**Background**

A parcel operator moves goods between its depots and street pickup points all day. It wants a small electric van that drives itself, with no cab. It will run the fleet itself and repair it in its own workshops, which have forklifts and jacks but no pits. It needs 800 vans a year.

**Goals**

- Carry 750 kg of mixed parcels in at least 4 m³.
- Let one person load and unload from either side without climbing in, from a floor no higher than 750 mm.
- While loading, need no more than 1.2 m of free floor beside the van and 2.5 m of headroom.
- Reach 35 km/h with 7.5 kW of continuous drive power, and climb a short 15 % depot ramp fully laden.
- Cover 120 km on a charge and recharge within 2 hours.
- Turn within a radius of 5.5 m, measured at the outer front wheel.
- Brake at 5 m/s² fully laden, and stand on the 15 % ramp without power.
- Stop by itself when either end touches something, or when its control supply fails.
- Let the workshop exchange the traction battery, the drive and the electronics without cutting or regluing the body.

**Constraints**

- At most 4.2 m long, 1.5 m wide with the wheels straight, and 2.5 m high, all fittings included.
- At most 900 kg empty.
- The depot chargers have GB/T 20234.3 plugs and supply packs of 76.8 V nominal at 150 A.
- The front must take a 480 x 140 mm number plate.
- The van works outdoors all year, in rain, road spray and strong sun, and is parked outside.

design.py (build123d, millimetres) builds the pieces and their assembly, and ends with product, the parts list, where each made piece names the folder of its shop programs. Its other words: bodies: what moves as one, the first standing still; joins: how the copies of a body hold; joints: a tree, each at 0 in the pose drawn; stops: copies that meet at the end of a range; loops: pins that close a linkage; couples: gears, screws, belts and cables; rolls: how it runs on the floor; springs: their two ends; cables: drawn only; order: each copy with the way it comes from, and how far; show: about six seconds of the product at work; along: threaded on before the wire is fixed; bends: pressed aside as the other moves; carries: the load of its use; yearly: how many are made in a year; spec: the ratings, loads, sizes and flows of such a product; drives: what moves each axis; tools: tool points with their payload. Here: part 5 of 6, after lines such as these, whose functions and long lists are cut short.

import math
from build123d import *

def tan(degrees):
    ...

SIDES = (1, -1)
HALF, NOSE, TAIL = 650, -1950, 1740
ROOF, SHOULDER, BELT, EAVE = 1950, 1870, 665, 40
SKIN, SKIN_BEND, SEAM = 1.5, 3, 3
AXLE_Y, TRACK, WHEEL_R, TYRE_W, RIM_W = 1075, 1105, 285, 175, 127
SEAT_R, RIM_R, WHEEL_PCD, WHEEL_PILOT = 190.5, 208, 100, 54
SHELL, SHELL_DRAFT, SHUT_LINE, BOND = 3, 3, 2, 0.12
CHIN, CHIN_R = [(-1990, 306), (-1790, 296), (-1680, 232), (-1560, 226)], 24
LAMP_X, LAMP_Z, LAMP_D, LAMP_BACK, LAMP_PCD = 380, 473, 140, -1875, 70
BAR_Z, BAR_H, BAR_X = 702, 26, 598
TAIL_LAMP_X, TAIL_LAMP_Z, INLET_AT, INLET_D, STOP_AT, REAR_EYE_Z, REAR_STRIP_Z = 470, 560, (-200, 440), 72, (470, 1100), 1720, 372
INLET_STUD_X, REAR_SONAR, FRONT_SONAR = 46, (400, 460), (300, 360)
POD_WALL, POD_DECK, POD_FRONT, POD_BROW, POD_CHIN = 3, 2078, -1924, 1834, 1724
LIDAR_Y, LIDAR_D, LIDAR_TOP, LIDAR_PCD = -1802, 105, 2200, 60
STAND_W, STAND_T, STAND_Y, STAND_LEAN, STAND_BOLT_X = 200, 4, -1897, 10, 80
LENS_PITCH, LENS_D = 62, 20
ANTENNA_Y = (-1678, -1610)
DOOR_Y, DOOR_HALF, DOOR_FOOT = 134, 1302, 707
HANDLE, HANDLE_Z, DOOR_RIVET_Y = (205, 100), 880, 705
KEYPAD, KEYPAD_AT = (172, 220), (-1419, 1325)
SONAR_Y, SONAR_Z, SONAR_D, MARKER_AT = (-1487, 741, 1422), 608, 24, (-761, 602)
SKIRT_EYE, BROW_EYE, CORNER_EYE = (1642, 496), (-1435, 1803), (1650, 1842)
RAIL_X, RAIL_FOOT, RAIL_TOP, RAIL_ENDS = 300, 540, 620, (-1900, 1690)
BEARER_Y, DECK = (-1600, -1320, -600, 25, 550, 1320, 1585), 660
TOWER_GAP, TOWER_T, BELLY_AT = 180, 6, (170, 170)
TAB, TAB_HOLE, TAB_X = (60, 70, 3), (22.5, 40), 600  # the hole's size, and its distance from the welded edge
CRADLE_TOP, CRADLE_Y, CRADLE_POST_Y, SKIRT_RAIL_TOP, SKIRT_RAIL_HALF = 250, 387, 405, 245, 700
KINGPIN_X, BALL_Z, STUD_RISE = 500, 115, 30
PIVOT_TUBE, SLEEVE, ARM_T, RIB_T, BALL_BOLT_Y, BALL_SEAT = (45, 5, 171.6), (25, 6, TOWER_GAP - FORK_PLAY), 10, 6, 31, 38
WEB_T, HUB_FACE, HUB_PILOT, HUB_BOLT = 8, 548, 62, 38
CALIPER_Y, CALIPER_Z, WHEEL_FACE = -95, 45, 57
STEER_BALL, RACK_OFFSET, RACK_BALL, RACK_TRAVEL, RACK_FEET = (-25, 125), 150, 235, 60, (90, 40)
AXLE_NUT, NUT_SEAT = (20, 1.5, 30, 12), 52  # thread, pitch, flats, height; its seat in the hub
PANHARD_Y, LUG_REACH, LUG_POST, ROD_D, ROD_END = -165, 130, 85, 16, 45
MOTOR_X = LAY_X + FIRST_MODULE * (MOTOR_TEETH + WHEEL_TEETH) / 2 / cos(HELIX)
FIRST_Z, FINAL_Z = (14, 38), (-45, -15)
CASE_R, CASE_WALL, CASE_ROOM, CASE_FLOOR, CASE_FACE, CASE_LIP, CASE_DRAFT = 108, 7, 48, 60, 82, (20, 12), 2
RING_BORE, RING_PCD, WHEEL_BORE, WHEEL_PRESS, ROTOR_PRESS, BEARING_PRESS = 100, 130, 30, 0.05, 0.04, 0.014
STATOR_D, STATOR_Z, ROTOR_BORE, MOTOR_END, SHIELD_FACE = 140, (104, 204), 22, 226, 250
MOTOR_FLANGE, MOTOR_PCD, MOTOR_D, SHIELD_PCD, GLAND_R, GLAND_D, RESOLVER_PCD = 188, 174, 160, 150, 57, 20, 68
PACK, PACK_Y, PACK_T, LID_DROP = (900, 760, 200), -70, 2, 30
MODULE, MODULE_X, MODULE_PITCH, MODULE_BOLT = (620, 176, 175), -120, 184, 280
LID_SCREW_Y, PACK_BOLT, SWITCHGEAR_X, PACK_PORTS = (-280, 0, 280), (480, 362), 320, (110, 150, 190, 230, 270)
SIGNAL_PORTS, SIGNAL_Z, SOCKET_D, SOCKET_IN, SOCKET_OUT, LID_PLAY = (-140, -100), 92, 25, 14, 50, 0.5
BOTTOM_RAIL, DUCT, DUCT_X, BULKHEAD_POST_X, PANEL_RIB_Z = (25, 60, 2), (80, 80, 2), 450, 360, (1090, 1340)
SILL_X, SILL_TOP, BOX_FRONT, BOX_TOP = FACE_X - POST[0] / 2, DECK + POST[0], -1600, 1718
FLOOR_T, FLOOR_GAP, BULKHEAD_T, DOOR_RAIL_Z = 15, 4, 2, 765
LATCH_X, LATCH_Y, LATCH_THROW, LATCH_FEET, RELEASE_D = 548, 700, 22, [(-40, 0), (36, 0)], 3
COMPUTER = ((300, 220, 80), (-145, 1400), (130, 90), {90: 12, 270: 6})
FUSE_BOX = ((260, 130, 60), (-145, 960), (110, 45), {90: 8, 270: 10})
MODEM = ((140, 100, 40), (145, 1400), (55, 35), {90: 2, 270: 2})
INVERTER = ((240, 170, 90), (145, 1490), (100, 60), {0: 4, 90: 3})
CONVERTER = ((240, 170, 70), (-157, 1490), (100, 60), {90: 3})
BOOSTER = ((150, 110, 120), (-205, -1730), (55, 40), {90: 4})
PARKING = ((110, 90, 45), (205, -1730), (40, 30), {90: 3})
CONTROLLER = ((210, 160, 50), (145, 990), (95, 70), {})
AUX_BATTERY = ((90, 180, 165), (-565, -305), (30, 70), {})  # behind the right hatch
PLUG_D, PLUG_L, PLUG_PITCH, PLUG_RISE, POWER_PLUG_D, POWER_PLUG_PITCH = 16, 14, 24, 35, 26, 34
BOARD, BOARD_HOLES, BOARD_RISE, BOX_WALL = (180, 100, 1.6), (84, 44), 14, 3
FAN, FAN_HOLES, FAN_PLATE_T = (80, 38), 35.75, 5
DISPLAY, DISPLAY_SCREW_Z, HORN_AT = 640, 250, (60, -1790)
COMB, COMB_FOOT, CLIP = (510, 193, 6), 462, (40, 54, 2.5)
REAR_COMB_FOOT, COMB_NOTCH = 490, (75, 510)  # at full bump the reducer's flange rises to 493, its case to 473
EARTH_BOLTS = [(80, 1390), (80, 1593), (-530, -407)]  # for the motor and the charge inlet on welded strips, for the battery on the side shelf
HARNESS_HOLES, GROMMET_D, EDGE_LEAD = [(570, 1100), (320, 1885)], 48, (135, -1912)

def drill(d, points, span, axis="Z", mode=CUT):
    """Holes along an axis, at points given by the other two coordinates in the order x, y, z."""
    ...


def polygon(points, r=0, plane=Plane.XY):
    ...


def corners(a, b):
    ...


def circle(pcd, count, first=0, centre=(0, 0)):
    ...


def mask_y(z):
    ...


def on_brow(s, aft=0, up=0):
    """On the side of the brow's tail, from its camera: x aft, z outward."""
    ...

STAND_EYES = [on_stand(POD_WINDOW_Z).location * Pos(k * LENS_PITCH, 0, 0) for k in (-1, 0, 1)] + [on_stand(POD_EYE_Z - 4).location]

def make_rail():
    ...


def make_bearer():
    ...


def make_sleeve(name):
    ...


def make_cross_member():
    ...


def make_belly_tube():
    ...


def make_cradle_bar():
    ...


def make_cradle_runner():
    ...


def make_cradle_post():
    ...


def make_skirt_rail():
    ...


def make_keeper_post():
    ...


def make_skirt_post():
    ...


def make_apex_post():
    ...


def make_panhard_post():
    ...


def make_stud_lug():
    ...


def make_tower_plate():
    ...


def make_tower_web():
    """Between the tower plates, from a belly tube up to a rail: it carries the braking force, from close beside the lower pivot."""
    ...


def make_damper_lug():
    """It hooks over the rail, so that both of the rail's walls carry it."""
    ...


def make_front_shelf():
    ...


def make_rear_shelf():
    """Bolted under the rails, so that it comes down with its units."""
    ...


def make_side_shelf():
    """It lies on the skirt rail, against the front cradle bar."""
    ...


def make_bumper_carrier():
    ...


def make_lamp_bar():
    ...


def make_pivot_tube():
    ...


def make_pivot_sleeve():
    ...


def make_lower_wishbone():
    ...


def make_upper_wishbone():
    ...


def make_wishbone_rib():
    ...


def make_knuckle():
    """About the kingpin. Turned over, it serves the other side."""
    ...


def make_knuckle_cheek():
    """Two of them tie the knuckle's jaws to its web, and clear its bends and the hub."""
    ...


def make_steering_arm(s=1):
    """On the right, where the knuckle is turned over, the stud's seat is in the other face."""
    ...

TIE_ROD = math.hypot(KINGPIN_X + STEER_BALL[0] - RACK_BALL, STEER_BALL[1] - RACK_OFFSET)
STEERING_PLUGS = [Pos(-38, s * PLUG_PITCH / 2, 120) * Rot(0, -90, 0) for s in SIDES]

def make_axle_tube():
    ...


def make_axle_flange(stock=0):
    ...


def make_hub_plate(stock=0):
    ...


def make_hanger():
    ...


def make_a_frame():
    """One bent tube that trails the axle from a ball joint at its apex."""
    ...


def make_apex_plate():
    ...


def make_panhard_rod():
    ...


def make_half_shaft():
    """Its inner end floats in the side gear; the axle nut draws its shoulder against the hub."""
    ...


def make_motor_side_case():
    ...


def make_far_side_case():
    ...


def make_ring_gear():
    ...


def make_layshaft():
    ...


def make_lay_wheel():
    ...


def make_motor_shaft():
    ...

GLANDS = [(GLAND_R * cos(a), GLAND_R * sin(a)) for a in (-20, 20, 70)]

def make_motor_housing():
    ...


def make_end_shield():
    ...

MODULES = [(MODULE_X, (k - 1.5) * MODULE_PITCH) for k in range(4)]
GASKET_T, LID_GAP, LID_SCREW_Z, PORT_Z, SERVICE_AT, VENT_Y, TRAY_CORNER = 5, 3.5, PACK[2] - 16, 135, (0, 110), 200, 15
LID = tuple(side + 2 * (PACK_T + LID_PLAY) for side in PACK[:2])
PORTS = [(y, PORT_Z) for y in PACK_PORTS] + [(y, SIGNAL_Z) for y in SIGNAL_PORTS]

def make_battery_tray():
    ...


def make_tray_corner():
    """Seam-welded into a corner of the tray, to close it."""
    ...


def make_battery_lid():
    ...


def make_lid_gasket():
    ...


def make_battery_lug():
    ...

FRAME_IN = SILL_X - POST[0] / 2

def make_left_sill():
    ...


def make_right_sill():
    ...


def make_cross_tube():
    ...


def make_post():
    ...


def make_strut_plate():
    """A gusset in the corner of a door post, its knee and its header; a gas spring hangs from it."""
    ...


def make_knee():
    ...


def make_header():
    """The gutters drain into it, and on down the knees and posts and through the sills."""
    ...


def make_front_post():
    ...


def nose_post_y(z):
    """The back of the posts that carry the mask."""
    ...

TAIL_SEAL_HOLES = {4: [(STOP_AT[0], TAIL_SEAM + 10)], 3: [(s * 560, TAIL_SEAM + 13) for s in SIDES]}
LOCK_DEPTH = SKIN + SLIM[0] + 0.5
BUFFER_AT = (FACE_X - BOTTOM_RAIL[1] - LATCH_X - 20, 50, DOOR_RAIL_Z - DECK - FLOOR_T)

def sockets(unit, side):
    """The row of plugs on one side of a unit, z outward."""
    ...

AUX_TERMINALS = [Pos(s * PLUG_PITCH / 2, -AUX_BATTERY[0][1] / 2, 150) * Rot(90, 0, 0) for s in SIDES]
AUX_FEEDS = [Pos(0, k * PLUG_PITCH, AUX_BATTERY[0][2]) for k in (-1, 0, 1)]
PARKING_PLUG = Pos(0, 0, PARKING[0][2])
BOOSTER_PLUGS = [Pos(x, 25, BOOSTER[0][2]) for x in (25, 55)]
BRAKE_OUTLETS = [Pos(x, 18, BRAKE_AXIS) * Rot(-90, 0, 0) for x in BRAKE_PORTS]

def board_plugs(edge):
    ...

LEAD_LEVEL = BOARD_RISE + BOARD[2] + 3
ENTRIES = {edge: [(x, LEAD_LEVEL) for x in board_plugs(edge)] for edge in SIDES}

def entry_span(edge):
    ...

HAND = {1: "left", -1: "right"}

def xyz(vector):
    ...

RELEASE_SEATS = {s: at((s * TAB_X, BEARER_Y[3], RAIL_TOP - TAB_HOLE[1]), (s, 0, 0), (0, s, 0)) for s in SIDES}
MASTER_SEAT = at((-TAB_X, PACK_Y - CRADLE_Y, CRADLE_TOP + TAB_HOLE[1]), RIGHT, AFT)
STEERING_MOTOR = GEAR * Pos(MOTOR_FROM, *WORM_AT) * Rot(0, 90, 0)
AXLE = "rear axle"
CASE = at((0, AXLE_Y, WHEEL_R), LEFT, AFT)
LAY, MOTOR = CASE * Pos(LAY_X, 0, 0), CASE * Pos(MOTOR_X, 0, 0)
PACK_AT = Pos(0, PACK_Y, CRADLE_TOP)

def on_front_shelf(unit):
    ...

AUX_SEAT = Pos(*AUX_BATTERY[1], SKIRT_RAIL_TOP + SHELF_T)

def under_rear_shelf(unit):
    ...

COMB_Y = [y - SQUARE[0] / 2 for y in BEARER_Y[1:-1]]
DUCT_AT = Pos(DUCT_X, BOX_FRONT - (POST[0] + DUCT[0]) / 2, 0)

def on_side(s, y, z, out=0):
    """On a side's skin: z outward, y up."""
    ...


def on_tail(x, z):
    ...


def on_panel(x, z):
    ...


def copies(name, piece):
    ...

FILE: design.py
# ---------------------------------------------------------------- Parts list

STEEL, STRONG, GEAR_STEEL = "mild steel S235", "structural steel S355", "case-hardening steel 16MnCr5"
SHEET, EXTRUDED, MACHINED, CAST = "aluminium 5052-H32", "aluminium 6063-T6", "aluminium 6061-T6", "aluminium A356"
SPONGE = "foam"  # closed-cell EPDM, soft enough for a hand to shut a door on it
FRAME, GREY, WHITE, ZINC, GLOSS = "black paint", "grey paint", "white paint", "zinc steel", "#08080a plastic"
WHEEL_UNIT = "steel wheel 5J x 15 with tyre 175/55 R15 extra load, index 81"
HUB_UNIT = "hub bearing unit, double row, sealed, 4 x 100, 24 splines, with wheel speed sensor"
BALL_UNIT, ROD_END_UNIT = "suspension ball joint 27 mm, M12 stud with cone collar", "tie rod end ball joint M16, M12 stud with cone collar"
FRONT_DAMPER = "coil-over shock absorber 380 long, stroke 80, progressive SiCr spring 0.3 kN at 420, 2.3 kN at 380 and 12 kN at 340, inner bump rubber, spherical eyes"
REAR_DAMPER = "coil-over shock absorber 380 long, stroke 140, progressive SiCr spring 0.08 kN at 450, 1.2 kN at 380 and 6 kN at 310, spherical eyes"
STEERING_UNIT = "electric rack and pinion steering actuator, 12 V 500 W brushless motor, 18:1 worm gearbox, driver and absolute encoder"
DIFFERENTIAL = "bevel planetary differential 1000 N m with splined output sleeves"
MOTOR_UNIT = "frameless permanent-magnet motor 140 x 100, 76.8 V 7.5 kW, 15 kW and 95 N m peak, with thermistor"
RESOLVER_UNIT = "frameless resolver, bore 20"
BRAKE_UNIT = "electric brake actuator 12 V 400 W with tandem master cylinder 22.2, reservoir, four-channel anti-lock valves and emergency stop input"
LIDAR_UNIT, LAMP_UNIT = "lidar 32 lines, 360 degrees, 12 V 12 W, Ethernet", "LED projector headlamp 140 mm, 12 V 30 W"
STRAP_HINGE, HATCH_HINGE = "stainless strap hinge 190 x 40 x 6", "torque hinge 58 wide, 5 N m, with 100 degree stop"
STRUT_UNIT, LATCH_UNIT, LOCK_UNIT = "gas spring 10/22, 500 N, stroke 350, with eyes", "door bolt, electric linear actuator 12 V 2 A with bolt and door switches, inside release and release cable", "quarter-turn lock with escutcheon and spring detents"


def made(name, material, finish):
    return {name: {"folder": name.lower().replace(" ", "_").replace("-", "_"), "material": material, "finish": finish}}


def bought(name, sold_as, finish=None, grams=None, threads=None, material=None):
    return {name: {key: value for key, value in dict(bought=sold_as, finish=finish, grams=grams, threads=threads, material=material).items() if value}}


def threads(d, points, span, axis="Z", male=False, pitch=None):
    k, pitch = "XYZ".index(axis), pitch or {5: 0.8, 6: 1, 8: 1.25, 10: 1.5, 12: 1.75, 16: 2}.get(d, 1.5)
    return [{"male": male, "d": d, "pitch": pitch, "from": [*p[:k], span[0], *p[k:]], "to": [*p[:k], span[1], *p[k:]]} for p in points]


def stud_threads(points, length):
    return threads(5, points, (0, -length), male=True)


def unit_threads(unit):
    return threads(6, corners(*unit[2]), (0, 14))


CALIPER_THREADS = threads(10, [(s * CALIPER_Z, CALIPER_Y) for s in SIDES], (0, 16))
CONTROL_THREAD = threads(22, [(0, 0)], (12, 0), male=True)
CASE_THREADS = unit_threads(CONTROLLER) + threads(5, corners(*CONTROLLER[2]), (CONTROLLER[0][2], CONTROLLER[0][2] - 12)) + threads(3, corners(*BOARD_HOLES), (BOARD_RISE, BOARD_RISE - 9), pitch=0.5)
CASE_THREADS += [thread for edge in SIDES for thread in threads(12, ENTRIES[edge], entry_span(edge), "Y", pitch=1.5)]
BALL_THREAD = threads(12, [(0, 0)], (STUD_RISE + 27, STUD_RISE + 6), male=True)

PIECES = {
    **made("Rail", STEEL, FRAME),
    **made("Cross member", STEEL, FRAME),
    **made("Bearer", STEEL, FRAME),
    **made("Tower plate", STRONG, FRAME),
    **made("Tower web", STRONG, FRAME),
    **made("Belly tube", STEEL, FRAME),
    **made("Damper lug", STRONG, FRAME),
    **made("Cradle post", STEEL, FRAME),
    **made("Cradle bar", STEEL, FRAME),
    **made("Cradle runner", STEEL, FRAME),
    **made("Skirt rail", STEEL, FRAME),
    **made("Keeper post", STEEL, FRAME),
    **made("Skirt post", STEEL, FRAME),
    **made("Apex post", STEEL, FRAME),
    **made("Panhard post", STEEL, FRAME),
    **made("Stud lug", STRONG, FRAME),
    **made("Front shelf", STEEL, FRAME),
    **made("Rear shelf", STEEL, FRAME),
    **made("Side shelf", STEEL, FRAME),
    **made("Rail sleeve", STEEL, FRAME),
    **made("Frame sleeve", STEEL, FRAME),
    **made("Bumper carrier", STEEL, FRAME),
    **made("Lamp bar", STEEL, FRAME),
    **made("Lower wishbone", STRONG, FRAME),
    **made("Upper wishbone", STRONG, FRAME),
    **made("Wishbone rib", STRONG, FRAME),
    **made("Pivot tube", STRONG, FRAME),
    **made("Pivot sleeve", STEEL, ZINC),
    **made("Knuckle", STEEL, FRAME),
    **made("Knuckle cheek", STRONG, FRAME),
    **made("Steering arm", STRONG, FRAME),
    **made("Axle tube", STRONG, FRAME),
    **made("Axle flange", STRONG, FRAME),
    **made("Hub plate", STRONG, FRAME),
    **made("Hanger", STRONG, FRAME),
    **made("A-frame", STEEL, FRAME),
    **made("Arm sleeve", STEEL, FRAME),
    **made("Apex plate", STRONG, FRAME),
    **made("Panhard rod", STEEL, ZINC),
    **made("Half shaft", "alloy steel 42CrMo4", "blackened steel"),
    **made("Motor side case", CAST, "aluminium"),
    **made("Far side case", CAST, "aluminium"),
    **made("Ring gear", GEAR_STEEL, "steel"),
    **made("Layshaft", GEAR_STEEL, "steel"),
    **made("Lay wheel", GEAR_STEEL, "steel"),
    **made("Motor shaft", GEAR_STEEL, "steel"),
    **made("Motor housing", MACHINED, "aluminium"),
    **made("End shield", MACHINED, "aluminium"),
    **made("Battery tray", "steel DC01", GREY),
    **made("Tray corner", STEEL, GREY),
    **made("Battery lid", "steel DC01", GREY),
    **made("Battery lug", STEEL, GREY),
    **made("Lid gasket", "foam", "black rubber"),
    **made("Left sill", EXTRUDED, "aluminium"),
    **made("Right sill", EXTRUDED, "aluminium"),
    **made("Cross tube", EXTRUDED, "aluminium"),
    **made("Post", EXTRUDED, "aluminium"),
    **made("Front post", EXTRUDED, "aluminium"),
    **made("Knee", EXTRUDED, "aluminium"),
    **made("Header", EXTRUDED, "aluminium"),
    **made("Strut plate", SHEET, "aluminium"),
    **made("Roof rail", EXTRUDED, "aluminium"),
    **made("Roof bow", EXTRUDED, "aluminium"),
    **made("Rear post", EXTRUDED, "aluminium"),
    **made("Lower stay", EXTRUDED, "aluminium"),
    **made("Upper stay", EXTRUDED, "aluminium"),
    **made("Nose post", EXTRUDED, "aluminium"),
    **made("Sensor shelf", EXTRUDED, "aluminium"),
    **made("Box sleeve", EXTRUDED, "aluminium"),
    **made("Shelf sleeve", EXTRUDED, "aluminium"),
    **made("Stile sleeve", EXTRUDED, "aluminium"),
    **made("Floor panel", "plywood", "dark grey paint"),
    **made("Rear floor panel", "plywood", "dark grey paint"),
    **made("Bulkhead", SHEET, "aluminium"),
    **made("Service panel", SHEET, "aluminium"),
    **made("Arch liner", SHEET, "black paint"),
    **made("Roof", SHEET, WHITE),
    **made("Roof cap", SHEET, WHITE),
    **made("Left front panel", SHEET, WHITE),
    **made("Right front panel", SHEET, WHITE),
    **made("Left rear panel", SHEET, WHITE),
    **made("Right rear panel", SHEET, WHITE),
    **made("Sill strip", SHEET, WHITE),
    **made("Front skirt", SHEET, WHITE),
    **made("Middle skirt", SHEET, WHITE),
    **made("Rear skirt", SHEET, WHITE),
    **made("Hatch", SHEET, WHITE),
    **made("Lock cam", "stainless steel 304", "stainless steel"),
    **made("Door skin", SHEET, WHITE),
    **made("Door top rail", EXTRUDED, "aluminium"),
    **made("Door bottom rail", EXTRUDED, "aluminium"),
    **made("Door stile", EXTRUDED, "aluminium"),
    **made("Door knee", EXTRUDED, "aluminium"),
    **made("Striker", SHEET, "aluminium"),
    **made("Strut bush", "stainless steel 303", "stainless steel"),
    **made("Post seal", SPONGE, "black rubber"),
    **made("Knee seal", SPONGE, "black rubber"),
    **made("Header seal", SPONGE, "black rubber"),
    **made("Long seal", SPONGE, "black rubber"),
    **made("Tail seal", "rubber EPDM", "black rubber"),
    **made("Harness comb", "rubber EPDM", "black rubber"),
    **made("Mask", "PC", GLOSS),
    **made("Brow", "PC", GLOSS),
    **made("Halo lens", "acrylic", "#d8dcf5 plastic"),
    **made("Front bumper", "ASA", WHITE),
    **made("Rear bumper", "ASA", WHITE),
    **made("Tail cap", "ASA", WHITE),
    **made("Number plate", SHEET, WHITE),
    **made("Pod", "ASA", "white plastic"),
    **made("Pod window", "acrylic", GLOSS),
    **made("Sensor stand", SHEET, "black paint"),
    **made("Wheel cap", "ASA", GLOSS),
    **made("Wheel ring", "ASA", "white plastic"),
    **made("Controller board", "FR4", "green plastic"),
    **made("Bump post", STEEL, FRAME),
    **made("Bump plate", STRONG, FRAME),
    **made("Switch tab", STEEL, FRAME),
    **made("Inlet bracket", STEEL, FRAME),
    **made("Right steering arm", STRONG, FRAME),
    **made("Rotor spacer", STEEL, "blackened steel"),
    **made("Bulkhead post", EXTRUDED, "aluminium"),
    **made("Panel rib", EXTRUDED, "aluminium"),
    **made("Air duct", EXTRUDED, "aluminium"),
    **made("Fan plate", SHEET, "aluminium"),
    **made("Front seam strap", SHEET, "aluminium"),
    **made("Rear seam strap", SHEET, "aluminium"),
    **made("Skirt cleat", EXTRUDED, "aluminium"),
    **made("Hatch rail", EXTRUDED, "aluminium"),
    **made("Hatch stay", EXTRUDED, "aluminium"),
    **made("Tail post seal", "rubber EPDM", "black rubber"),
    **made("Tail knee seal", "rubber EPDM", "black rubber"),
    **made("Tail header seal", "rubber EPDM", "black rubber"),
    **made("Rear harness comb", "rubber EPDM", "black rubber"),
    **made("Brow bezel", SHEET, FRAME),
    **made("Apex beam", STEEL, FRAME),
    **made("Panhard gusset", STRONG, FRAME),
    **made("Earth strip", STEEL, FRAME),
    **bought("Tyre", WHEEL_UNIT, "black rubber", 6600, material="rubber"),
    **bought("Wheel", WHEEL_UNIT, "black paint", 7000),
    **bought("Hub outer ring", HUB_UNIT, "steel", 1100, threads(10, corners(HUB_BOLT, HUB_BOLT), (0, 12))),

    **bought("Hub spindle", HUB_UNIT, "steel", 1500, threads(12, circle(WHEEL_PCD, 4), (WHEEL_FACE - 6, WHEEL_FACE - 18), pitch=1.5)),
    **bought("Brake disc", "brake disc 230 x 10, 4 x 100", "cast iron", 2900),
    **bought("Front caliper", "floating brake caliper with pads, 45 mm piston", "zinc steel", 2300, CALIPER_THREADS),
    **bought("Rear caliper", "floating brake caliper with pads, 30 mm piston and 12 V 15 A parking motor", "zinc steel", 2900, CALIPER_THREADS),
    **bought("Pivot bush", "flanged polyurethane suspension bush 25 x 35 x 55", "#c0281e plastic", 38, material="TPU"),
    **bought("Ball joint housing", BALL_UNIT, "blackened steel", 300, threads(8, [(0, s * BALL_BOLT_Y) for s in SIDES], (-5, -15))),
    **bought("Ball joint stud", BALL_UNIT, "steel", 150, BALL_THREAD),
    **bought("Rod end housing", ROD_END_UNIT, "blackened steel", 280, threads(ROD_D, [(0, 0)], (ROD_END + 30, ROD_END - 8), "X")),
    **bought("Rod end stud", ROD_END_UNIT, "steel", 150, BALL_THREAD),
    **bought("Front damper body", FRONT_DAMPER, "black paint", 1200),
    **bought("Front damper rod", FRONT_DAMPER, "chrome", 600),
    **bought("Front spring", FRONT_DAMPER, "#c0281e paint", 3600),
    **bought("Front eye ball", FRONT_DAMPER, "steel", 40),
    **bought("Rear damper body", REAR_DAMPER, "black paint", 1400),
    **bought("Rear damper rod", REAR_DAMPER, "chrome", 600),
    **bought("Rear spring", REAR_DAMPER, "#c0281e paint", 2850),
    **bought("Rear eye ball", REAR_DAMPER, "steel", 40),
    **bought("Bump rubber", "rubber bump stop 40 x 50 with M10 stud, 10 kN at half its height", "black rubber", 75, threads(10, [(0, 0)], (0, -ARM_T), male=True), "rubber"),
    **bought("Steering housing", STEERING_UNIT, "aluminium", 2500, threads(10, corners(*RACK_FEET), (TOWER_GAP / 2 + TOWER_T - RACK_OFFSET, TOWER_GAP / 2 + TOWER_T - RACK_OFFSET + 18), "Y")),
    **bought("Steering rack", STEERING_UNIT, "steel", 1700),
    **bought("Steering pinion", STEERING_UNIT, "steel", 550),
    **bought("Steering motor", STEERING_UNIT, "black paint", 2100),
    **bought("Steering rotor", STEERING_UNIT, "steel", 900),
    **bought("Rack bellows", STEERING_UNIT, "black rubber", 30, material="rubber"),
    **bought("Tie rod", STEERING_UNIT, "steel", 340, threads(ROD_D, [(0, 0)], (TIE_ROD - ROD_END, TIE_ROD - ROD_END - 55), male=True)),
    **bought("Differential carrier", DIFFERENTIAL, "cast iron", 3100, threads(10, circle(RING_PCD, 6), (FINAL_Z[1], FINAL_Z[1] + 10))),
    **bought("Side gear", DIFFERENTIAL, "steel", 460),
    **bought("Spider gear", DIFFERENTIAL, "steel", 120),
    **bought("Bearing 32009 inner ring", "tapered roller bearing 32009", "steel", 240),
    **bought("Bearing 32009 outer ring", "tapered roller bearing 32009", "steel", 100),
    **bought("Bearing 6205 inner ring", "BEARING 6205"),
    **bought("Bearing 6205 outer ring", "BEARING 6205"),
    **bought("Bearing NJ205 inner ring", "cylindrical roller bearing NJ 205, 25 x 52 x 15, 27 kN static", "steel", 40),
    **bought("Bearing NJ205 outer ring", "cylindrical roller bearing NJ 205, 25 x 52 x 15, 27 kN static", "steel", 100),
    **bought("Bearing 6204 inner ring", "BEARING 6204"),
    **bought("Bearing 6204 outer ring", "BEARING 6204"),
    **bought("Axle seal", "radial shaft seal 32 x 52 x 7 NBR", "black rubber", 14, material="rubber NBR"),
    **bought("Motor seal", "radial shaft seal 25 x 40 x 7 NBR", "black rubber", 9, material="rubber NBR"),
    **bought("Oil plug", "oil plug M12 with sealing washer, the upper one vented", "zinc steel", 18, threads(12, [(0, 0)], (0, -12), male=True)),
    **bought("Stator", MOTOR_UNIT, "dark grey paint", 8200),
    **bought("End winding", MOTOR_UNIT, "copper", 600),
    **bought("Rotor", MOTOR_UNIT, "steel", 3800),
    **bought("Resolver", RESOLVER_UNIT, "black plastic", 180),
    **bought("Resolver rotor", RESOLVER_UNIT, "steel", 60),
    **bought("Cell module", "LiFePO4 module 2P6S 19.2 V 240 Ah with cell monitor and thermistors", "#2a62b8 plastic", 31000, threads(6, [(s * MODULE_BOLT, 0) for s in SIDES], (0, 16))),
    **bought("Switchgear", "battery management and protection unit 96 V with 300 A drive fuse, 200 A charge fuse, 30 A converter fuse, insulation monitor, precharge, drive, converter and charge contactors, GB/T 27930 charge control", "black plastic", 4500, threads(6, [(0, s * 250) for s in SIDES], (0, 16))),
    **bought("Service plug", "service disconnect switch 300 A", "#f07818 plastic", 300, threads(40, [(0, 0)], (0, -18), male=True)),
    **bought("Service plug nut", "panel nut M40 x 1.5", "black plastic", 8, threads(40, [(0, 0)], (0, 6))),
    **bought("Power socket", "battery connector, one pole, 200 A, 35 mm2, IP67, M25 barrel", "#f07818 plastic", 110, threads(SOCKET_D, [(0, 0)], (0, -SOCKET_IN), male=True)),
    **bought("Converter socket", "battery connector, two poles, 40 A, IP67, M25 barrel", "#f07818 plastic", 70, threads(SOCKET_D, [(0, 0)], (0, -SOCKET_IN), male=True)),
    **bought("Signal socket", "signal connector, 12 ways, IP67, M25 barrel", "black plastic", 50, threads(SOCKET_D, [(0, 0)], (0, -SOCKET_IN), male=True)),
    **bought("Socket nut", "panel nut M25 x 1.5", "black plastic", 4, threads(SOCKET_D, [(0, 0)], (0, 5))),
    **bought("Inverter", "traction inverter 96 V 250 A with CAN and resolver input", "aluminium", 4800, unit_threads(INVERTER)),
    **bought("Converter", "DC-DC converter 76.8 V to 13.8 V 1500 W", "aluminium", 3200, unit_threads(CONVERTER)),
    **bought("Auxiliary battery", "AGM battery 12 V 20 Ah in its clamp box, with terminal fuses of 125 A for the van, 125 A for the converter and 40 A for the parking brake", "black plastic", 6200, unit_threads(AUX_BATTERY)),
    **bought("Master switch", "battery master switch 12 V 200 A, M22 barrel", "#c0181e plastic", 150, CONTROL_THREAD),
    **bought("Door release", "pull handle for two release cables, M22 barrel", "#e0c020 plastic", 60, CONTROL_THREAD),
    **bought("Control nut", "panel nut M22 x 1.5", "zinc steel", 9, threads(22, [(0, 0)], (0, 5))),
    **bought("Brake actuator", BRAKE_UNIT, "aluminium", 5200, unit_threads(BOOSTER)),
    **bought("Brake plunger", BRAKE_UNIT, "steel", 300),
    **bought("Parking brake controller", "parking brake controller 12 V 2 x 15 A, with a capacitor store that clamps the brakes if the supply fails", "black plastic", 600, unit_threads(PARKING)),
    **bought("Horn", "horn 12 V 3 A", "black plastic", 170, threads(6, [(0, 0)], (0, 14))),
    **bought("Computer", "driving computer 128 TOPS, 12 V 120 W, sealed, with fan, 12 camera inputs, Ethernet and CAN", "dark grey paint", 4500, unit_threads(COMPUTER)),
    **bought("Fuse box", "sealed fuse and relay box 12 V 150 A with CAN, 20 switched outputs and 8 inputs", "black plastic", 900, unit_threads(FUSE_BOX)),
    **bought("Fan", "fan 80 x 38, 12 V 18 W, 130 m3/h, IP55", "black plastic", 190),
    **bought("Controller case", "die-cast enclosure 210 x 160 x 50, IP67, with twelve M12 entries", "aluminium", 750, CASE_THREADS),
    **bought("Controller cover", "lid for a die-cast enclosure 210 x 160", "aluminium", 270),
    **bought("Controller gasket", "lid gasket for a die-cast enclosure 210 x 160", "black rubber", 8, material="silicone"),
    **bought("Modem", "5G modem with satellite receiver and inertial unit, 12 V 10 W", "dark grey paint", 550, unit_threads(MODEM)),
    **bought("Antenna", "satellite and mobile antenna puck", "black plastic", 70),
    **bought("Display", "LED matrix panel 640 x 640, 12 V 60 W", "black plastic", 5200),
    **bought("Lidar base", LIDAR_UNIT, "black paint", 250, threads(5, circle(LIDAR_PCD, 3, 90), (0, 12))),
    **bought("Lidar body", LIDAR_UNIT, "aluminium", 700),
    **bought("Lidar window", LIDAR_UNIT, "#101410 plastic", 80),
    **bought("Camera", "camera 2 MP, power over coax, M20 barrel", "black plastic", 45, threads(LENS_D, [(0, 0)], (11, 0), male=True)),
    **bought("Lens ring", "camera barrel ring nut M20 x 1.5", "dark grey paint", 6, threads(LENS_D, [(0, 0)], (0, 6))),
    **bought("Eye glass", "tinted optical window 42 x 6", "#0c1420 plastic", 20, material="glass"),
    **bought("Corner camera", "blind-spot camera 2 MP in its housing, power over coax", "white plastic", 160, stud_threads([(-35, s * 15) for s in SIDES], 12)),
    **bought("Sonar", "ultrasonic sensor 12 V, M24 barrel", "white plastic", 30, threads(SONAR_D, [(0, 0)], (0, -26), male=True)),
    **bought("Sonar nut", "panel nut M24 x 1.5", "black plastic", 3, threads(SONAR_D, [(0, 0)], (0, 5))),
    **bought("Headlamp", LAMP_UNIT, "#70747a paint", 620, threads(5, circle(LAMP_PCD, 3, 90), (0, 12))),
    **bought("Headlamp lens", LAMP_UNIT, "chrome", 90),
    **bought("Light bar", "flexible LED light bar 26 x 7, 12 V 14 W, with amber turn signals at its ends, self-adhesive", "white plastic", 260),
    **bought("Tail lamp", "LED tail, stop and turn lamp 12 V 6 W", "#c0181e plastic", 170, stud_threads([(s * 70, 0) for s in SIDES], 14)),
    **bought("Side marker", "amber side reflector 96 x 34, self-adhesive", "#e08a30 plastic", 20),
    **bought("Front contact strip", "safety contact edge 1200 long, 25 deep, normally closed, self-adhesive", "black rubber", 1200, material="rubber"),
    **bought("Rear contact strip", "safety contact edge 1180 long, 25 deep, normally closed, self-adhesive", "black rubber", 650, material="rubber"),
    **bought("Stop button", "emergency stop switch 22 mm, normally closed", "#c0181e plastic", 45, threads(22, [(0, 0)], (0, -14), male=True)),
    **bought("Stop button nut", "panel nut M22 x 1.5", "black plastic", 3, threads(22, [(0, 0)], (0, 5))),
    **bought("Charge inlet", "DC charge socket GB/T 20234.3, 200 A, with cap", "black plastic", 650, stud_threads([(s * INLET_STUD_X, 0) for s in SIDES], 16)),
    **bought("Keypad", "keypad with code scanner, 12 V 3 W", "#202024 plastic", 550, stud_threads([(0, s * (KEYPAD[1] / 2 - 10)) for s in SIDES], 12)),
    **bought("Door handle", "recessed pull handle 205 x 100", "black plastic", 150, stud_threads([(s * (HANDLE[0] / 2 - 10), 0) for s in SIDES], 12)),
    **bought("Pull strap", "webbing pull strap 450 with hand loop and eye", "black plastic", 35, material="webbing"),
    **bought("Hinge roof leaf", STRAP_HINGE, "stainless steel", 130),
    **bought("Hinge door leaf", STRAP_HINGE, "stainless steel", 110),
    **bought("Strut tube", STRUT_UNIT, "black paint", 380),
    **bought("Strut rod", STRUT_UNIT, "chrome", 290),
    **bought("Latch body", LATCH_UNIT, "zinc steel", 520, threads(6, [BUFFER_AT[1:]], (BUFFER_AT[0], 0), "X")),
    **bought("Door buffer", "rubber buffer 20 x 20 with M6 stud", "black rubber", 14, threads(6, [(0, 0)], (0, -10), male=True), "rubber"),
    **bought("Latch bolt", LATCH_UNIT, "stainless steel", 120),
    **bought("Hatch fixed leaf", HATCH_HINGE, "black paint", 45),
    **bought("Hatch moving leaf", HATCH_HINGE, "black paint", 65),
    **bought("Lock body", LOCK_UNIT, "black paint", 110, threads(20, [(0, 0)], (0, 1 - LOCK_DEPTH), male=True)),
    **bought("Lock spindle", LOCK_UNIT, "blackened steel", 25, threads(5, [(0, 0)], (-LOCK_DEPTH - 2.8, 10 - LOCK_DEPTH))),
    **bought("Lock nut", "panel nut M20 x 1.5", "zinc steel", 10, threads(20, [(0, 0)], (0, 5))),
    **bought("Pack vent", "breather and pressure relief vent M16 x 1.5", "black plastic", 8, threads(16, [(0, 0)], (0, -8), male=True, pitch=1.5)),
    **bought("Cable clip", "self-adhesive cable clip with gate, 35 x 49", "black plastic", 9),
    **bought("Mask tape", "acrylic foam bonding tape 25 x 3, cut to length", "dark grey plastic", 55, material="foam"),
    **bought("Tail tape", "acrylic foam bonding tape 35 x 3, cut to length", "dark grey plastic", 85, material="foam"),
    **bought("Bumper tape", "acrylic foam bonding tape 60 x 3, cut to length", "dark grey plastic", 85, material="foam"),
    **bought("Grommet", "cable grommet 48 x 2", "black rubber", 6, material="rubber EPDM"),
    **bought("Cable gland", "cable gland M20 x 1.5 for cables of 6 to 12", "black plastic", 12, threads(GLAND_D, [(0, 0)], (0, -8), male=True)),
    **bought("Controller gland", "GLAND M12"),
    **bought("Gland nut", "gland lock nut M16 x 1.5", "black plastic", 2, threads(16, [(0, 0)], (0, 4), pitch=1.5)),
    **bought("Pivot bolt", "ISO4017 M12x210"),
    **bought("Eye bolt", "ISO4017 M12x70"),
    **bought("Wheel bolt", "wheel bolt M12 x 1.5 x 25, 60 degree cone, class 10.9", "zinc steel", 48, threads(12, [(0, 0)], (-4, -25), male=True, pitch=1.5)),
    **bought("Carrier bolt", "ISO4017 M10x100"),
    **bought("Battery bolt", "ISO4017 M10x60"),
    **bought("Steering gear bolt", "ISO4017 M10x20"),
    **bought("Sill bolt", "ISO4017 M8x100"),
    **bought("Anchor bolt", "ISO4017 M8x70"),
    **bought("Latch screw", "ISO4017 M6x30"),
    **bought("Earth bolt", "ISO4017 M6x16"),
    **bought("Stile bolt", "ISO4017 M8x90"),
    **bought("Stand bolt", "ISO4762 M6x45"),
    **bought("Hub screw", "ISO4762 M10x20"),
    **bought("Ring gear screw", "ISO4762 M10x22"),
    **bought("Axle screw", "ISO4762 M10x25"),
    **bought("Ball joint screw", "ISO4762 M8x20"),
    **bought("Case screw", "ISO4762 M8x25"),
    **bought("Motor screw", "ISO4762 M6x22"),
    **bought("Unit screw", "ISO4762 M6x14"),
    **bought("Shield screw", "ISO4762 M5x20"),
    **bought("Lidar screw", "ISO4762 M5x16"),
    **bought("Lamp screw", "ISO4762 M5x12"),
    **bought("Resolver screw", "ISO4762 M4x12"),
    **bought("Fan screw", "ISO4762 M4x45"),
    **bought("Board screw", "ISO4762 M3x8"),
    **bought("Hinge screw", "ISO7380 M6x16", "stainless steel"),
    **bought("Module screw", "ISO7380 M6x14"),
    **bought("Cover screw", "ISO7380 M5x10"),
    **bought("Tapping screw", "TAPPING 4.2x13", "blackened steel"),
    **bought("Door rivet", "RIVET 4x3.5"),
    **bought("Hatch rivet", "RIVET 4x4.5", "black paint"),
    **bought("Bezel rivet", "RIVET 4x6", "black paint"),
    **bought("Nut M12", "ISO7040 M12"),
    **bought("Nut M10", "ISO7040 M10"),
    **bought("Nut M8", "ISO7040 M8"),
    **bought("Nut M6", "ISO7040 M6"),
    **bought("Nut M5", "ISO7040 M5"),
    **bought("Jam nut", "ISO4035 M16"),
    **bought("Axle nut", "self-locking axle nut M20 x 1.5", "zinc steel", 45, threads(AXLE_NUT[0], [(0, 0)], (0, AXLE_NUT[3]))),
    **bought("Clinch nut", "CLINCH M5"),
    **bought("Key", "parallel key DIN 6885 A 8 x 7 x 22", "steel", 9),
    **bought("Circlip", "circlip DIN 471 20 x 1.2", "blackened steel", 1.3),
    **bought("Cup shim", "bearing shim 68 x 75 x 0.5, picked for preload", "steel", 2),
    **bought("Floor washer", "large washer ISO 7093 M6", "zinc steel", 3),
    **bought("Case dowel", "ISO2338 8x20"),
}

# ---------------------------------------------------------------- Wiring and brake lines

ORANGE, RED, BLACK, EARTH = "#f07818 plastic", "#c0281e plastic", "black rubber", "#8fb420 plastic"
BEND = 4  # radius, in diameters
RISER_Y, LANE_Z, HIGH_LANE_Z, LOW_LANE_Z, PIPE_Z = -1645, 502, 522, 484, 470
X, Y, Z = (lambda x: {0: x}), (lambda y: {1: y}), (lambda z: {2: z})  # moves along one axis; | joins two into a slant


def to(point, axes):
    """Straight moves to a point, one for each word of axes."""
    return [{k: value for k, value in enumerate(point) if "xyz"[k] in word} for word in axes.split()]


def run(d, start, *moves, body="chassis"):
    """Straight lengths with rounded corners, as points and directions."""
    points = [Vector(start)]
    for move in moves:
        points.append(Vector(*(move.get(k, v) for k, v in enumerate(points[-1]))))
    ways = [(b - a).normalized() for a, b in zip(points, points[1:])]
    through = [(points[0], ways[0])]
    for corner, before, after in zip(points[1:], ways, ways[1:]):
        reach = BEND * d * tan(before.get_angle(after) / 2)
        through += [(corner - before * reach, before), (corner + after * reach, after)] if reach > 1 else [(corner, after)]
    return [[body, xyz(point), xyz(way)] for point, way in [*through, (points[-1], ways[-1])]]


def cable(d, finish, start, *moves, body="chassis", then=()):
    """then: the start and moves of a further run on the chassis, to which the cable hangs free."""
    return {"d": d, "finish": finish, "through": run(d, start, *moves, body=body) + (run(d, *then) if then else [])}


def leads(seat, row):
    """Where the cables leave a row of plugs, from the van's right to its left, or from front to back."""
    return sorted(((seat * plug * Pos(0, 0, PLUG_L)).position for plug in row), key=lambda p: (round(p.X), p.Y))


def board_leads(edge):
    return [(on_panel(*CONTROLLER[1]) * Pos(x, edge * BOARD[1] / 2, LEAD_LEVEL)).position for x in board_plugs(edge)]


def riser(z=LANE_Z, y=RISER_Y):
    """Down the bulkhead, past the floor's front edge, to a lane below the rails."""
    return [Z(790), Y(y) | Z(720), Z(z)]


FUSED, SWITCHED = (leads(on_panel(*FUSE_BOX[1]), sockets(FUSE_BOX, side)) for side in (270, 90))
DATA, VIDEO = (leads(on_panel(*COMPUTER[1]), sockets(COMPUTER, side)) for side in (270, 90))
MODEM_IN, MODEM_OUT = (leads(on_panel(*MODEM[1]), sockets(MODEM, side)) for side in (270, 90))
CONTROL, CONTROL_TOP = board_leads(-1), board_leads(1)
INVERTER_IN, INVERTER_OUT = (leads(under_rear_shelf(INVERTER), sockets(INVERTER, side)) for side in (90, 0))
CONVERTER_IN = leads(under_rear_shelf(CONVERTER), sockets(CONVERTER, 90))
PARKING_OUT = leads(on_front_shelf(PARKING), sockets(PARKING, 90))
AUX_TOP = leads(AUX_SEAT, AUX_FEEDS)
PACK_PLUGS = [(PACK_AT * Pos(PACK[0] / 2 + SOCKET_OUT, *p)).position for p in PORTS]


def pack_leads():
    """Inside the pack: from each socket to the switchgear, and the chain of cell monitors."""
    backs, top = [plug - Vector(SOCKET_OUT + SOCKET_IN, 0, 0) for plug in PACK_PLUGS], CRADLE_TOP + PACK_T + 70
    cables = [cable(d, ORANGE, back, X(SWITCHGEAR_X + 65), Z(top)) for d, back in zip((8, 10, 10, 10, 10), backs)]
    cables += [cable(6, BLACK, back, X(SWITCHGEAR_X + 90)) for back in backs[5:]]
    monitor = lambda k, s: (PACK_AT * Pos(MODULE_X + MODULE[0] / 2, MODULES[k][1] + s * 20, SIGNAL_Z)).position
    cables += [cable(3, BLACK, monitor(k, 1), X(205), *to(monitor(k + 1, -1), "y x")) for k in range(3)]
    return cables + [cable(3, BLACK, monitor(0, -1), X(SWITCHGEAR_X + 55), Y(PACK_Y - 200))]


def traction_cables():
    out_of_pack = lambda k: [PACK_PLUGS[k], X(596 - 14 * k), Y(636 - 24 * k)]
    to_inlet = lambda x, y, dx, dz: [X(x), Z(HIGH_LANE_Z), Y(y), X(INLET_AT[0] + dx) | Z(INLET_AT[1] + dz), Y(TAIL - 60)]
    cables = [cable(10, ORANGE, *out_of_pack(k), X(plug.X), Z(LANE_Z), Y(plug.Y)) for k, plug in ((3, INVERTER_IN[1]), (4, INVERTER_IN[2]))]
    cables += [cable(10, ORANGE, *out_of_pack(k), *to_inlet(-7 + 7 * s, 1620 + 10 * s, 14 * s, 0)) for k, s in ((1, -1), (2, 1))]
    cables += [cable(8, BLACK, PACK_PLUGS[6], X(610), Y(680), *to_inlet(-28, 1592, 0, 22)), cable(8, ORANGE, *out_of_pack(0), *to(CONVERTER_IN[2], "x z y"))]
    strap = lambda k, s: (PACK_AT * Pos(MODULE_X + 270, MODULES[k][1] + s * 50, PACK_T + MODULE[2] + 8)).position
    cables += [cable(10, ORANGE, strap(k, 1), X(215), *to(strap(k + 1, -1), "y x")) for k in (0, 2)]
    service = (PACK_AT * Pos(PACK[0] / 2 - 18, SERVICE_AT[0], SERVICE_AT[1] + 10)).position
    cables += [cable(10, ORANGE, strap(k, s), X(200), X(260) | Y(service.Y - 10 * s), X(340), X(405) | Z(service.Z), X(service.X)) for k, s in ((1, 1), (2, -1))]
    cables += [cable(10, ORANGE, strap(k, s), X(250), Y(PACK_Y + s * 240), Z(CRADLE_TOP + PACK_T + 70)) for k, s in ((0, -1), (3, 1))]
    starts = [(MOTOR * Pos(*p, STATOR_Z[1] + 13)).position for p in GLANDS[::-1]] + [(MOTOR * Pos(0, 0, SHIELD_FACE + 24)).position]
    for start, plug, (d, finish) in zip(starts, INVERTER_OUT[1:] + INVERTER_OUT[:1], 3 * [(10, ORANGE)] + [(6, BLACK)]):
        cables.append(cable(d, finish, start, X(300 if d > 6 else 312), body=AXLE, then=(plug + Vector(16, 0, 0), X(plug.X))))
    return cables


def supply_cables():
    steering, booster = leads(STEERING_MOTOR, STEERING_PLUGS), leads(on_front_shelf(BOOSTER), BOOSTER_PLUGS)
    (plus, minus), parking = leads(AUX_SEAT, AUX_TERMINALS), leads(on_front_shelf(PARKING), [PARKING_PLUG])[0]
    switch_in, switch_out = ((MASTER_SEAT * Pos(0, y, -TAB[2] - z)).position for y, z in ((-22, 20), (0, 40)))
    to_battery = lambda k: [FUSED[6 + k], *riser(), Y(-900), Y(-800) | Z(HIGH_LANE_Z), Y(-690 + PLUG_PITCH * k)]
    return [
        *(cable(10, finish, CONVERTER_IN[k], Y(1372), Y(1322) | Z(HIGH_LANE_Z), *to(AUX_TOP[2 - k], "y x z")) for k, finish in enumerate((RED, BLACK))),
        cable(10, RED, plus, *to(switch_in, "y z")),
        cable(10, RED, *to_battery(0), X(-510), Y(-540) | Z(switch_out.Z + 110), Z(switch_out.Z), Y(switch_out.Y), X(switch_out.X)),
        cable(10, BLACK, *to_battery(1), X(-490), Y(-550) | Z(minus.Z), Y(-490), X(minus.X) | Y(-450), Y(minus.Y)),
        cable(9, BLACK, AUX_TOP[0], Z(HIGH_LANE_Z), X(PARKING_OUT[0].X), Y(-380), Y(-440) | Z(LOW_LANE_Z), Y(-1633), *to(PARKING_OUT[0], "z y")),
        cable(10, BLACK, FUSED[5], *riser(LOW_LANE_Z), *to(steering[0], "y x z")),
        cable(10, BLACK, FUSED[1], Z(830), *to(booster[0], "xy z")),
        cable(4, BLACK, FUSED[4], Z(865), Y(-1730), X(DUCT_X), Z(BOX_TOP + 25), Y(DUCT_AT.position.Y - FAN[0] / 2)),
        cable(6, BLACK, SWITCHED[2], *to(DATA[1], "z")),
        cable(6, BLACK, SWITCHED[3], Z(1150), Y(nose_post_y(1150) + 3)),
        cable(4, BLACK, SWITCHED[4], Z(1180), Y(-1650), X(MODEM_IN[1].X), Z(1270), *to(MODEM_IN[1], "y z")),
        *(cable(6, BLACK, SWITCHED[6 - k], Z(1125 + 20 * k), *to(CONTROL_TOP[k], "xy z")) for k in range(2)),
        cable(4, BLACK, CONTROL[0], Z(850), *to(booster[1], "y x z")),
        cable(4, BLACK, CONTROL[1], *riser(), *to(steering[1], "y z")),
        cable(6, BLACK, CONTROL[2], *riser(), Y(-1550), X(INVERTER_IN[0].X) | Y(-1530), Y(INVERTER_IN[0].Y)),
        cable(6, BLACK, CONTROL[4], *riser(), Y(-540), Z(PACK_PLUGS[5].Z), X(540), *to(PACK_PLUGS[5], "y x")),
        cable(4, BLACK, CONTROL[5], Z(815), *to(parking, "xy z")),
        cable(4, BLACK, CONTROL_TOP[2], Z(1200), *to(DATA[4], "xy z")),
        cable(5, BLACK, DATA[2], Z(1200), Y(nose_post_y(1200) + 3)),
        cable(5, BLACK, DATA[5], Z(1230), *to(MODEM_IN[0], "xy z")),
    ]


def body_cables():
    (low_x, low_z), (high_x, high_z) = HARNESS_HOLES
    lamp = lambda s: Vector(s * TAIL_LAMP_X, TAIL, TAIL_LAMP_Z)
    sonar_back = lambda s, k, dy: Vector(s * (HALF - 26), SONAR_Y[k] + dy, SONAR_Z)
    front_sonar_back = lambda s, dx: Vector(s * (FRONT_SONAR[0] + dx), NOSE + 26, FRONT_SONAR[1])
    stop = Vector(STOP_AT[0], TAIL - 40, STOP_AT[1])
    cables = [
        cable(4, BLACK, FUSED[8], Z(805), Y(-1680), X(HORN_AT[0]), Z(RAIL_TOP + 29), Y(HORN_AT[1] + 34)),
        cable(4, BLACK, SWITCHED[1], Z(1085), Y(-1850), X(0), Z(BAR_Z), Y(mask_y(BAR_Z))),
        cable(4, BLACK, FUSED[2], *riser(), Y(1360), X(-320), Y(1540), *to(lamp(-1), "x z y")),
        cable(4, BLACK, FUSED[3], *riser(), Y(-1550), X(-193) | Y(-1520), Y(1372), X(-310), Y(1552), X(-400), Z(TAIL_LAMP_Z), Y(TAIL - 30), *to(lamp(1), "x y")),
        cable(4, BLACK, CONTROL[3], *riser(400), Y(EDGE_LEAD[1]), Z(CHIN[0][1] - 4)),
        cable(4, BLACK, CONTROL_TOP[3], Z(1120), X(high_x), Y(-1640), Z(high_z - 10), Y(1560), Z(stop.Z + 5), *to(stop, "x y")),
        cable(4, BLACK, stop - Vector(0, 0, 5), Y(TAIL_SEAL_HOLES[4][0][1]), Z(REAR_STRIP_Z), X(0), Y(TAIL)),
        cable(5, BLACK, DATA[0], Z(1230), Y(-1660), X(-low_x), Z(low_z + 8), Y(KEYPAD_AT[0]), Z(KEYPAD_AT[1]), X(26 - HALF)),
    ]
    for s, end, sonar_plug in ((1, -1, 7), (-1, 0, 6)):
        latch_y, release = [DOOR_Y + t * LATCH_Y for t in (-1, 1)], (RELEASE_SEATS[s] * Pos(0, 0, -TAB[2] - 40)).position
        into = lambda y: [Y(y - 130), X(s * LATCH_X) | Y(y - 70), Y(y - 32)]
        cables += [
            cable(5, BLACK, FUSED[end], Z(830), Y(-1665), X(s * LAMP_X), Z(LAMP_Z), Y(LAMP_BACK)),
            cable(4, BLACK, SWITCHED[end], Z(1060), Y(-1715), X(s * low_x), Z(low_z - 6), Y(-1540), Z(DECK + 28), X(s * (FRAME_IN - 5)) | Y(-1480), *into(latch_y[0])),
            cable(4, BLACK, Vector(s * LATCH_X, latch_y[0] + 32, DECK + 28), Y(latch_y[0] + 70), X(s * (FRAME_IN - 5)) | Y(latch_y[0] + 130), *into(latch_y[1])),
            *(cable(RELEASE_D, BLACK, Vector(s * LATCH_X, y, DECK + FLOOR_T), Z(release.Z), X(s * 510), Y(release.Y + 5 * t), X(release.X)) for t, y in zip((-1, 1), latch_y)),
            cable(4, BLACK, CONTROL[sonar_plug], *riser(FRONT_SONAR[1]), Y(-1880), *to(front_sonar_back(s, -5), "x y")),
            cable(4, BLACK, front_sonar_back(s, 5), Y(-1700), X(s * 580), Y(SONAR_Y[0] - 5), *to(sonar_back(s, 0, -5), "z x")),
            cable(4, BLACK, sonar_back(s, 0, 5), X(s * 580), Z(LANE_Z), X(s * 228), Y(SONAR_Y[1] - 5), X(s * 580), *to(sonar_back(s, 1, -5), "z x")),
            cable(4, BLACK, sonar_back(s, 1, 5), X(s * 580), Z(HIGH_LANE_Z), X(s * 240), Y(1375), X(s * 580), *to(sonar_back(s, 2, -5), "y z x")),
            cable(4, BLACK, sonar_back(s, 2, 5), X(s * 580), Y(1530), Z(REAR_SONAR[1]), Y(1600), X(s * REAR_SONAR[0]), Y(TAIL - 26)),
        ]
    return cables


def sensor_cables():
    high_x, high_z = HARNESS_HOLES[1]
    back = lambda face, t: (face * Pos(0, 0, -t - 24)).position
    up = lambda k: [VIDEO[k], Z(1550 + 8 * k)]
    aft = lambda k, s, lane: [*up(k), Y(-1715 + 6 * k), X(s * (high_x + lane)), Z(high_z)]
    eyes = [back(eye, STAND_T) for eye in STAND_EYES]
    cables = [cable(3, BLACK, *up(k), Y(-1790 + 6 * k), *to(eye, "x z y")) for k, eye in zip((4, 5, 7), eyes)]
    cables += [
        cable(3, BLACK, *up(6), Y(-1792), X(-30), Z(1830), Y(eyes[3].Y + 24), *to(eyes[3], "xz y")),
        cable(6, BLACK, *up(8), Y(-1725), X(30), Z(1880), X(0) | Y(LIDAR_Y), Z(POD_DECK)),
        cable(3, BLACK, *aft(3, -1, -12), Y(1560), Z(REAR_EYE_Z), *to(back(on_tail(0, REAR_EYE_Z), SHELL), "x y")),
        *(cable(3, BLACK, plug, Z(1500), Y(y - 30), Z(1900), X(0) | Y(y), Z(ROOF)) for plug, y in zip(MODEM_OUT, ANTENNA_Y)),
    ]
    for s, (brow, corner, skirt) in ((-1, (0, 1, 2)), (1, (11, 10, 9))):
        cables += [
            cable(3, BLACK, *aft(brow, s, 5), Y(BROW_EYE[0]), X(s * 560), *to(back(on_brow(s).location, SHELL), "z x")),
            cable(3, BLACK, *aft(corner, s, 0), Y(CORNER_EYE[0] - 50), X(s * 560), Z(CORNER_EYE[1]), X(s * HALF)),
            cable(3, BLACK, *aft(skirt, s, -5), Y(TAIL_SEAL_HOLES[3][0][1]), X(s * 560), *to(back(on_side(s, *SKIRT_EYE), SKIN), "z y x")),
        ]
    return cables


def earth_leads():
    tips = [Vector(*p, RAIL_FOOT - 16) for p in EARTH_BOLTS[:2]] + [Vector(*EARTH_BOLTS[2], SKIRT_RAIL_TOP + 16)]
    case_screw = (CASE * Pos(MOTOR_X, CASE_R + 10, CASE_LIP[1] + 8)).position
    lid_screw = (PACK_AT * Pos(-LID[0] / 2 - 2.75, LID_SCREW_Y[0], LID_SCREW_Z)).position
    return [
        cable(6, EARTH, case_screw, X(45), body=AXLE, then=(Vector(tips[0].X, 1365, 480), *to(tips[0], "y z"))),
        cable(6, EARTH, Vector(INLET_AT[0], TAIL - 60, INLET_AT[1] - 22), Y(1630), *to(tips[1], "xy z")),
        cable(6, EARTH, lid_screw, X(-480), *to(tips[2], "xy z")),
    ]


# Between a knuckle and the first comb, hose and sensor lead hang free, tied together, in a loop that takes up full lock at full rebound
HOSE_LOOP, HOSE_LANE_X, LEAD_LANE_X, LEAD_BESIDE = [(345, -1222, 240), (280, -1228, 295)], 230, 243, 8


def from_knuckle(s, lane, ahead=0):
    low, rising = (Vector(s * x, y - ahead, z) for x, y, z in HOSE_LOOP)
    return [low, *to(rising, "xyz"), X(s * lane) | Y(-1255) | Z(425), Y(-1300) | Z(PIPE_Z), Y(-1360)]


def brake_lines():
    """A braided hose and a speed sensor's lead to each wheel, and the leads of the parking motors."""
    outlets, speed = leads(on_front_shelf(BOOSTER), BRAKE_OUTLETS), leads(on_front_shelf(BOOSTER), sockets(BOOSTER, 90))
    rise, lines = lambda end, y: (Y(y), *to(end, "z y")), []
    for s, front, rear, park, front_speed, rear_speed in ((-1, outlets[2], outlets[0], PARKING_OUT[1], speed[1], speed[0]), (1, outlets[3], outlets[1], PARKING_OUT[2], speed[2], speed[3])):
        hub = lambda x, y, z=0: Vector(s * (HUB_FACE - x), y, WHEEL_R + z)
        under = lambda y, z, end: [Y(y + 120), Y(y + 45) | Z(z), Y(y), X(end.X)]
        speed_lane, park_lane = (under(-1480, 445, rear_speed), []) if s > 0 else ([], under(-1540, 430, park))
        lines += [
            cable(5, BLACK, hub(38, CALIPER_Y - AXLE_Y - 5), X(s * 495), X(s * 480) | Y(-1190) | Z(270), body=f"{HAND[s]} knuckle",
                  then=(*from_knuckle(s, HOSE_LANE_X), X(s * 205) | Y(-1385) | Z(PIPE_Z - 12), X(front.X), *rise(front, -1660))),
            cable(5, BLACK, hub(19, CALIPER_Y + AXLE_Y - 24), Y(925), Z(350), X(s * 470), X(s * 400) | Y(980), X(s * 190), body=AXLE, then=(Vector(s * 170, 790, PIPE_Z), Y(690), X(rear.X), *rise(rear, -1660))),
            cable(6, BLACK, hub(110, CALIPER_Y + AXLE_Y - 48), X(s * 405), Y(958) | Z(370), X(s * 260), body=AXLE, then=(Vector(s * PARKING_OUT[2].X, 790, LOW_LANE_Z), *park_lane, *rise(park, -1633))),
            cable(3, BLACK, hub(-6, -AXLE_Y, 50), Z(356), Y(-AXLE_Y - 50), X(s * 495), Y(-1183) | Z(295), X(s * 480) | Y(-1190 - LEAD_BESIDE) | Z(274), body=f"{HAND[s]} knuckle",
                  then=(*from_knuckle(s, LEAD_LANE_X, LEAD_BESIDE), Y(-1385) | Z(445), Y(-1410), X(front_speed.X), *rise(front_speed, -1633))),
            cable(3, BLACK, hub(-6, AXLE_Y, 50), Z(356), Y(1005), X(s * 230), body=AXLE, then=(Vector(193 if s > 0 else rear_speed.X, 790, LOW_LANE_Z), *speed_lane, *rise(rear_speed, -1633))),
        ]
    return lines

# Rails
#   76.8 V, 200 A peak: four cell modules in series, through the service plug, to the switchgear. From there a 300 A fuse and the drive contactor feed the inverter,
#     a 30 A fuse and a contactor the converter; the charge inlet has a 200 A fuse and a contactor of its own. 35 mm2 cores to ISO 6722, 10 across. Every lead unplugs at the pack.
#   12 V, 110 A: the converter charges the auxiliary battery, which feeds the fuse and relay box through the master switch. 25 mm2 cores.
#     With the switch off the bus falls silent, and the switchgear opens all its contactors until a charger wakes it.
#   The 76.8 V rail floats and is watched for leaks; motor, battery tray and charge inlet are bonded to the frame, each on a bolt of its own.
#   5 V, 0.3 A and 3.3 V, 0.1 A: regulators on the controller board.
# Loads
#   Traction motor, 200 A peak: inverter, three orange phase cables. Resolver and thermistor: inverter, 6 mm cable.
#   Charge inlet: two orange cables, earth, and an 8 mm cable to the switchgear for S+, S-, CC1, CC2, A+, A- and the pins' thermistors.
#     While CC2 shows a plug, the drive contactor stays open. Cell monitors: a 3 mm chain from module to module and to the switchgear.
#   Steering motor and its encoder, 45 A peak: its own driver; 10 mm supply cable from the fuse box, CAN cable from the controller.
#   Brake actuator, 35 A peak: its own driver; 10 mm supply cable; a cable with CAN and the enable wire; four hoses, in a front and a rear circuit; four speed sensors.
#   Parking motors, 15 A each: a controller of their own, fed from the auxiliary battery ahead of the master switch, on the second CAN bus and the enable wire.
#     The feed has a 40 A fuse and two cores of 4 mm2, 9 across.
#   Stop button and both contact strips: in series with the coils of the controller's two safety relays, whose contacts, in series and read back, feed the enable wire.
#     When it drops, the drive contactor opens, the inverter stops, and the brake actuator and the parking motors each apply by themselves; steering stays powered.
#     If the 12 V fails altogether, the parking controller clamps from its capacitor store.
#   The fuse and relay box takes its orders over CAN from the controller. Its 20 outputs: four door bolts 2 A, two headlamps 2.5 A, tail, stop and turn on each tail lamp,
#     light bar and its two turn signals, horn 3 A, fan 1.5 A, computer 10 A, display 5 A and modem. The bolts' outputs reverse; their four bolt and four door switches are its inputs.
#   Without power, a handle behind each locked hatch draws both bolts of that door by two release cables.
#   At the controller each kind of lead has a housing of its own: supply, stop loop, CAN and sensor chain. Each CAN and LIN socket has its TVS diodes.
#   Ten ultrasonic sensors: two chains from the controller. Eleven cameras, lidar, keypad, display and modem: the computer, one cable each.
# Each cable to the service panel has 300 of slack
CABLES = pack_leads() + traction_cables() + supply_cables() + body_cables() + sensor_cables() + earth_leads() + brake_lines()


def comb_holes(places):
    """The widest cable at each place where the lanes between the rails pass these combs."""
    holes = {}
    for line in sorted(CABLES, key=lambda line: line["d"]):
        points = [Vector(point) for body, point, _ in line["through"] if body == "chassis"]
        for a, b in zip(points, points[1:]):
            if abs(a.X - b.X) + abs(a.Z - b.Z) < 0.01 and abs(a.X) < COMB[0] / 2 and COMB_FOOT < a.Z < RAIL_FOOT and any((a.Y - y) * (b.Y - y) < 0 for y in places):
                holes[round(a.X), round(a.Z)] = line["d"]
    return holes


COMB_TOP, COMB_R = COMB_FOOT + COMB[1], 6
COMB_SIDE = [(COMB[0] / 2, COMB_FOOT), (COMB[0] / 2, COMB_TOP)]
REAR_COMB_SIDE = [COMB_NOTCH, (COMB_NOTCH[0] + 20, REAR_COMB_FOOT), (COMB[0] / 2, REAR_COMB_FOOT), COMB_SIDE[1]]


def comb_outline(side):
    return [*side, *((-x, z) for x, z in reversed(side))]


def harness_comb(side, places):
    with BuildPart() as comb:  # a knife slit runs from its edge to each hole
        extrude(polygon(comb_outline(side), COMB_R), COMB[2])
        for point, d in comb_holes(places).items():
            drill(d, [point], (0, COMB[2]))
    return comb.part


def make_harness_comb():
    return harness_comb(COMB_SIDE, COMB_Y[:-1])


def make_rear_harness_comb():
    return harness_comb(REAR_COMB_SIDE, COMB_Y[-1:])


if __name__ == "__main__":
    assembly = Compound(children=[
        *copies("Rail", make_rail()),  # Rail
        *copies("Cross member", make_cross_member()),  # Cross member
        *copies("Bearer", make_bearer()),  # Bearer
        *copies("Tower plate", make_tower_plate()),  # Tower plate
        *copies("Tower web", make_tower_web()),  # Tower web
        *copies("Belly tube", make_belly_tube()),  # Belly tube
        *copies("Damper lug", make_damper_lug()),  # Damper lug
        *copies("Cradle post", make_cradle_post()),  # Cradle post
        *copies("Cradle bar", make_cradle_bar()),  # Cradle bar
        *copies("Cradle runner", make_cradle_runner()),  # Cradle runner
        *copies("Skirt rail", make_skirt_rail()),  # Skirt rail
        *copies("Keeper post", make_keeper_post()),  # Keeper post
        *copies("Skirt post", make_skirt_post()),  # Skirt post
        *copies("Apex post", make_apex_post()),  # Apex post
        *copies("Panhard post", make_panhard_post()),  # Panhard post
        *copies("Stud lug", make_stud_lug()),  # Stud lug
        *copies("Front shelf", make_front_shelf()),  # Front shelf
        *copies("Rear shelf", make_rear_shelf()),  # Rear shelf
        *copies("Side shelf", make_side_shelf()),  # Side shelf
        *copies("Rail sleeve", make_sleeve("Rail sleeve")),  # Rail sleeve
        *copies("Frame sleeve", make_sleeve("Frame sleeve")),  # Frame sleeve
        *copies("Bumper carrier", make_bumper_carrier()),  # Bumper carrier
        *copies("Lamp bar", make_lamp_bar()),  # Lamp bar
        *copies("Lower wishbone", make_lower_wishbone()),  # Lower wishbone
        *copies("Upper wishbone", make_upper_wishbone()),  # Upper wishbone
        *copies("Wishbone rib", make_wishbone_rib()),  # Wishbone rib
        *copies("Pivot tube", make_pivot_tube()),  # Pivot tube
        *copies("Pivot sleeve", make_pivot_sleeve()),  # Pivot sleeve
        *copies("Knuckle", make_knuckle()),  # Knuckle
        *copies("Knuckle cheek", make_knuckle_cheek()),  # Knuckle cheek
        *copies("Steering arm", make_steering_arm()),  # Steering arm
        *copies("Axle tube", make_axle_tube()),  # Axle tube
        *copies("Axle flange", make_axle_flange()),  # Axle flange
        *copies("Hub plate", make_hub_plate()),  # Hub plate
        *copies("Hanger", make_hanger()),  # Hanger
        *copies("A-frame", make_a_frame()),  # A-frame
        *copies("Arm sleeve", make_sleeve("Arm sleeve")),  # Arm sleeve
        *copies("Apex plate", make_apex_plate()),  # Apex plate
        *copies("Panhard rod", make_panhard_rod()),  # Panhard rod
        *copies("Half shaft", make_half_shaft()),  # Half shaft
        *copies("Motor side case", make_motor_side_case()),  # Motor side case
        *copies("Far side case", make_far_side_case()),  # Far side case
        *copies("Ring gear", make_ring_gear()),  # Ring gear
        *copies("Layshaft", make_layshaft()),  # Layshaft
        *copies("Lay wheel", make_lay_wheel()),  # Lay wheel
        *copies("Motor shaft", make_motor_shaft()),  # Motor shaft
        *copies("Motor housing", make_motor_housing()),  # Motor housing
        *copies("End shield", make_end_shield()),  # End shield
        *copies("Battery tray", make_battery_tray()),  # Battery tray
        *copies("Tray corner", make_tray_corner()),  # Tray corner
        *copies("Battery lid", make_battery_lid()),  # Battery lid
        *copies("Battery lug", make_battery_lug()),  # Battery lug
        *copies("Lid gasket", make_lid_gasket()),  # Lid gasket
        *copies("Left sill", make_left_sill()),  # Left sill
        *copies("Right sill", make_right_sill()),  # Right sill
        *copies("Cross tube", make_cross_tube()),  # Cross tube
        *copies("Post", make_post()),  # Post
        *copies("Front post", make_front_post()),  # Front post
        *copies("Knee", make_knee()),  # Knee
        *copies("Header", make_header()),  # Header
        *copies("Strut plate", make_strut_plate()),  # Strut plate
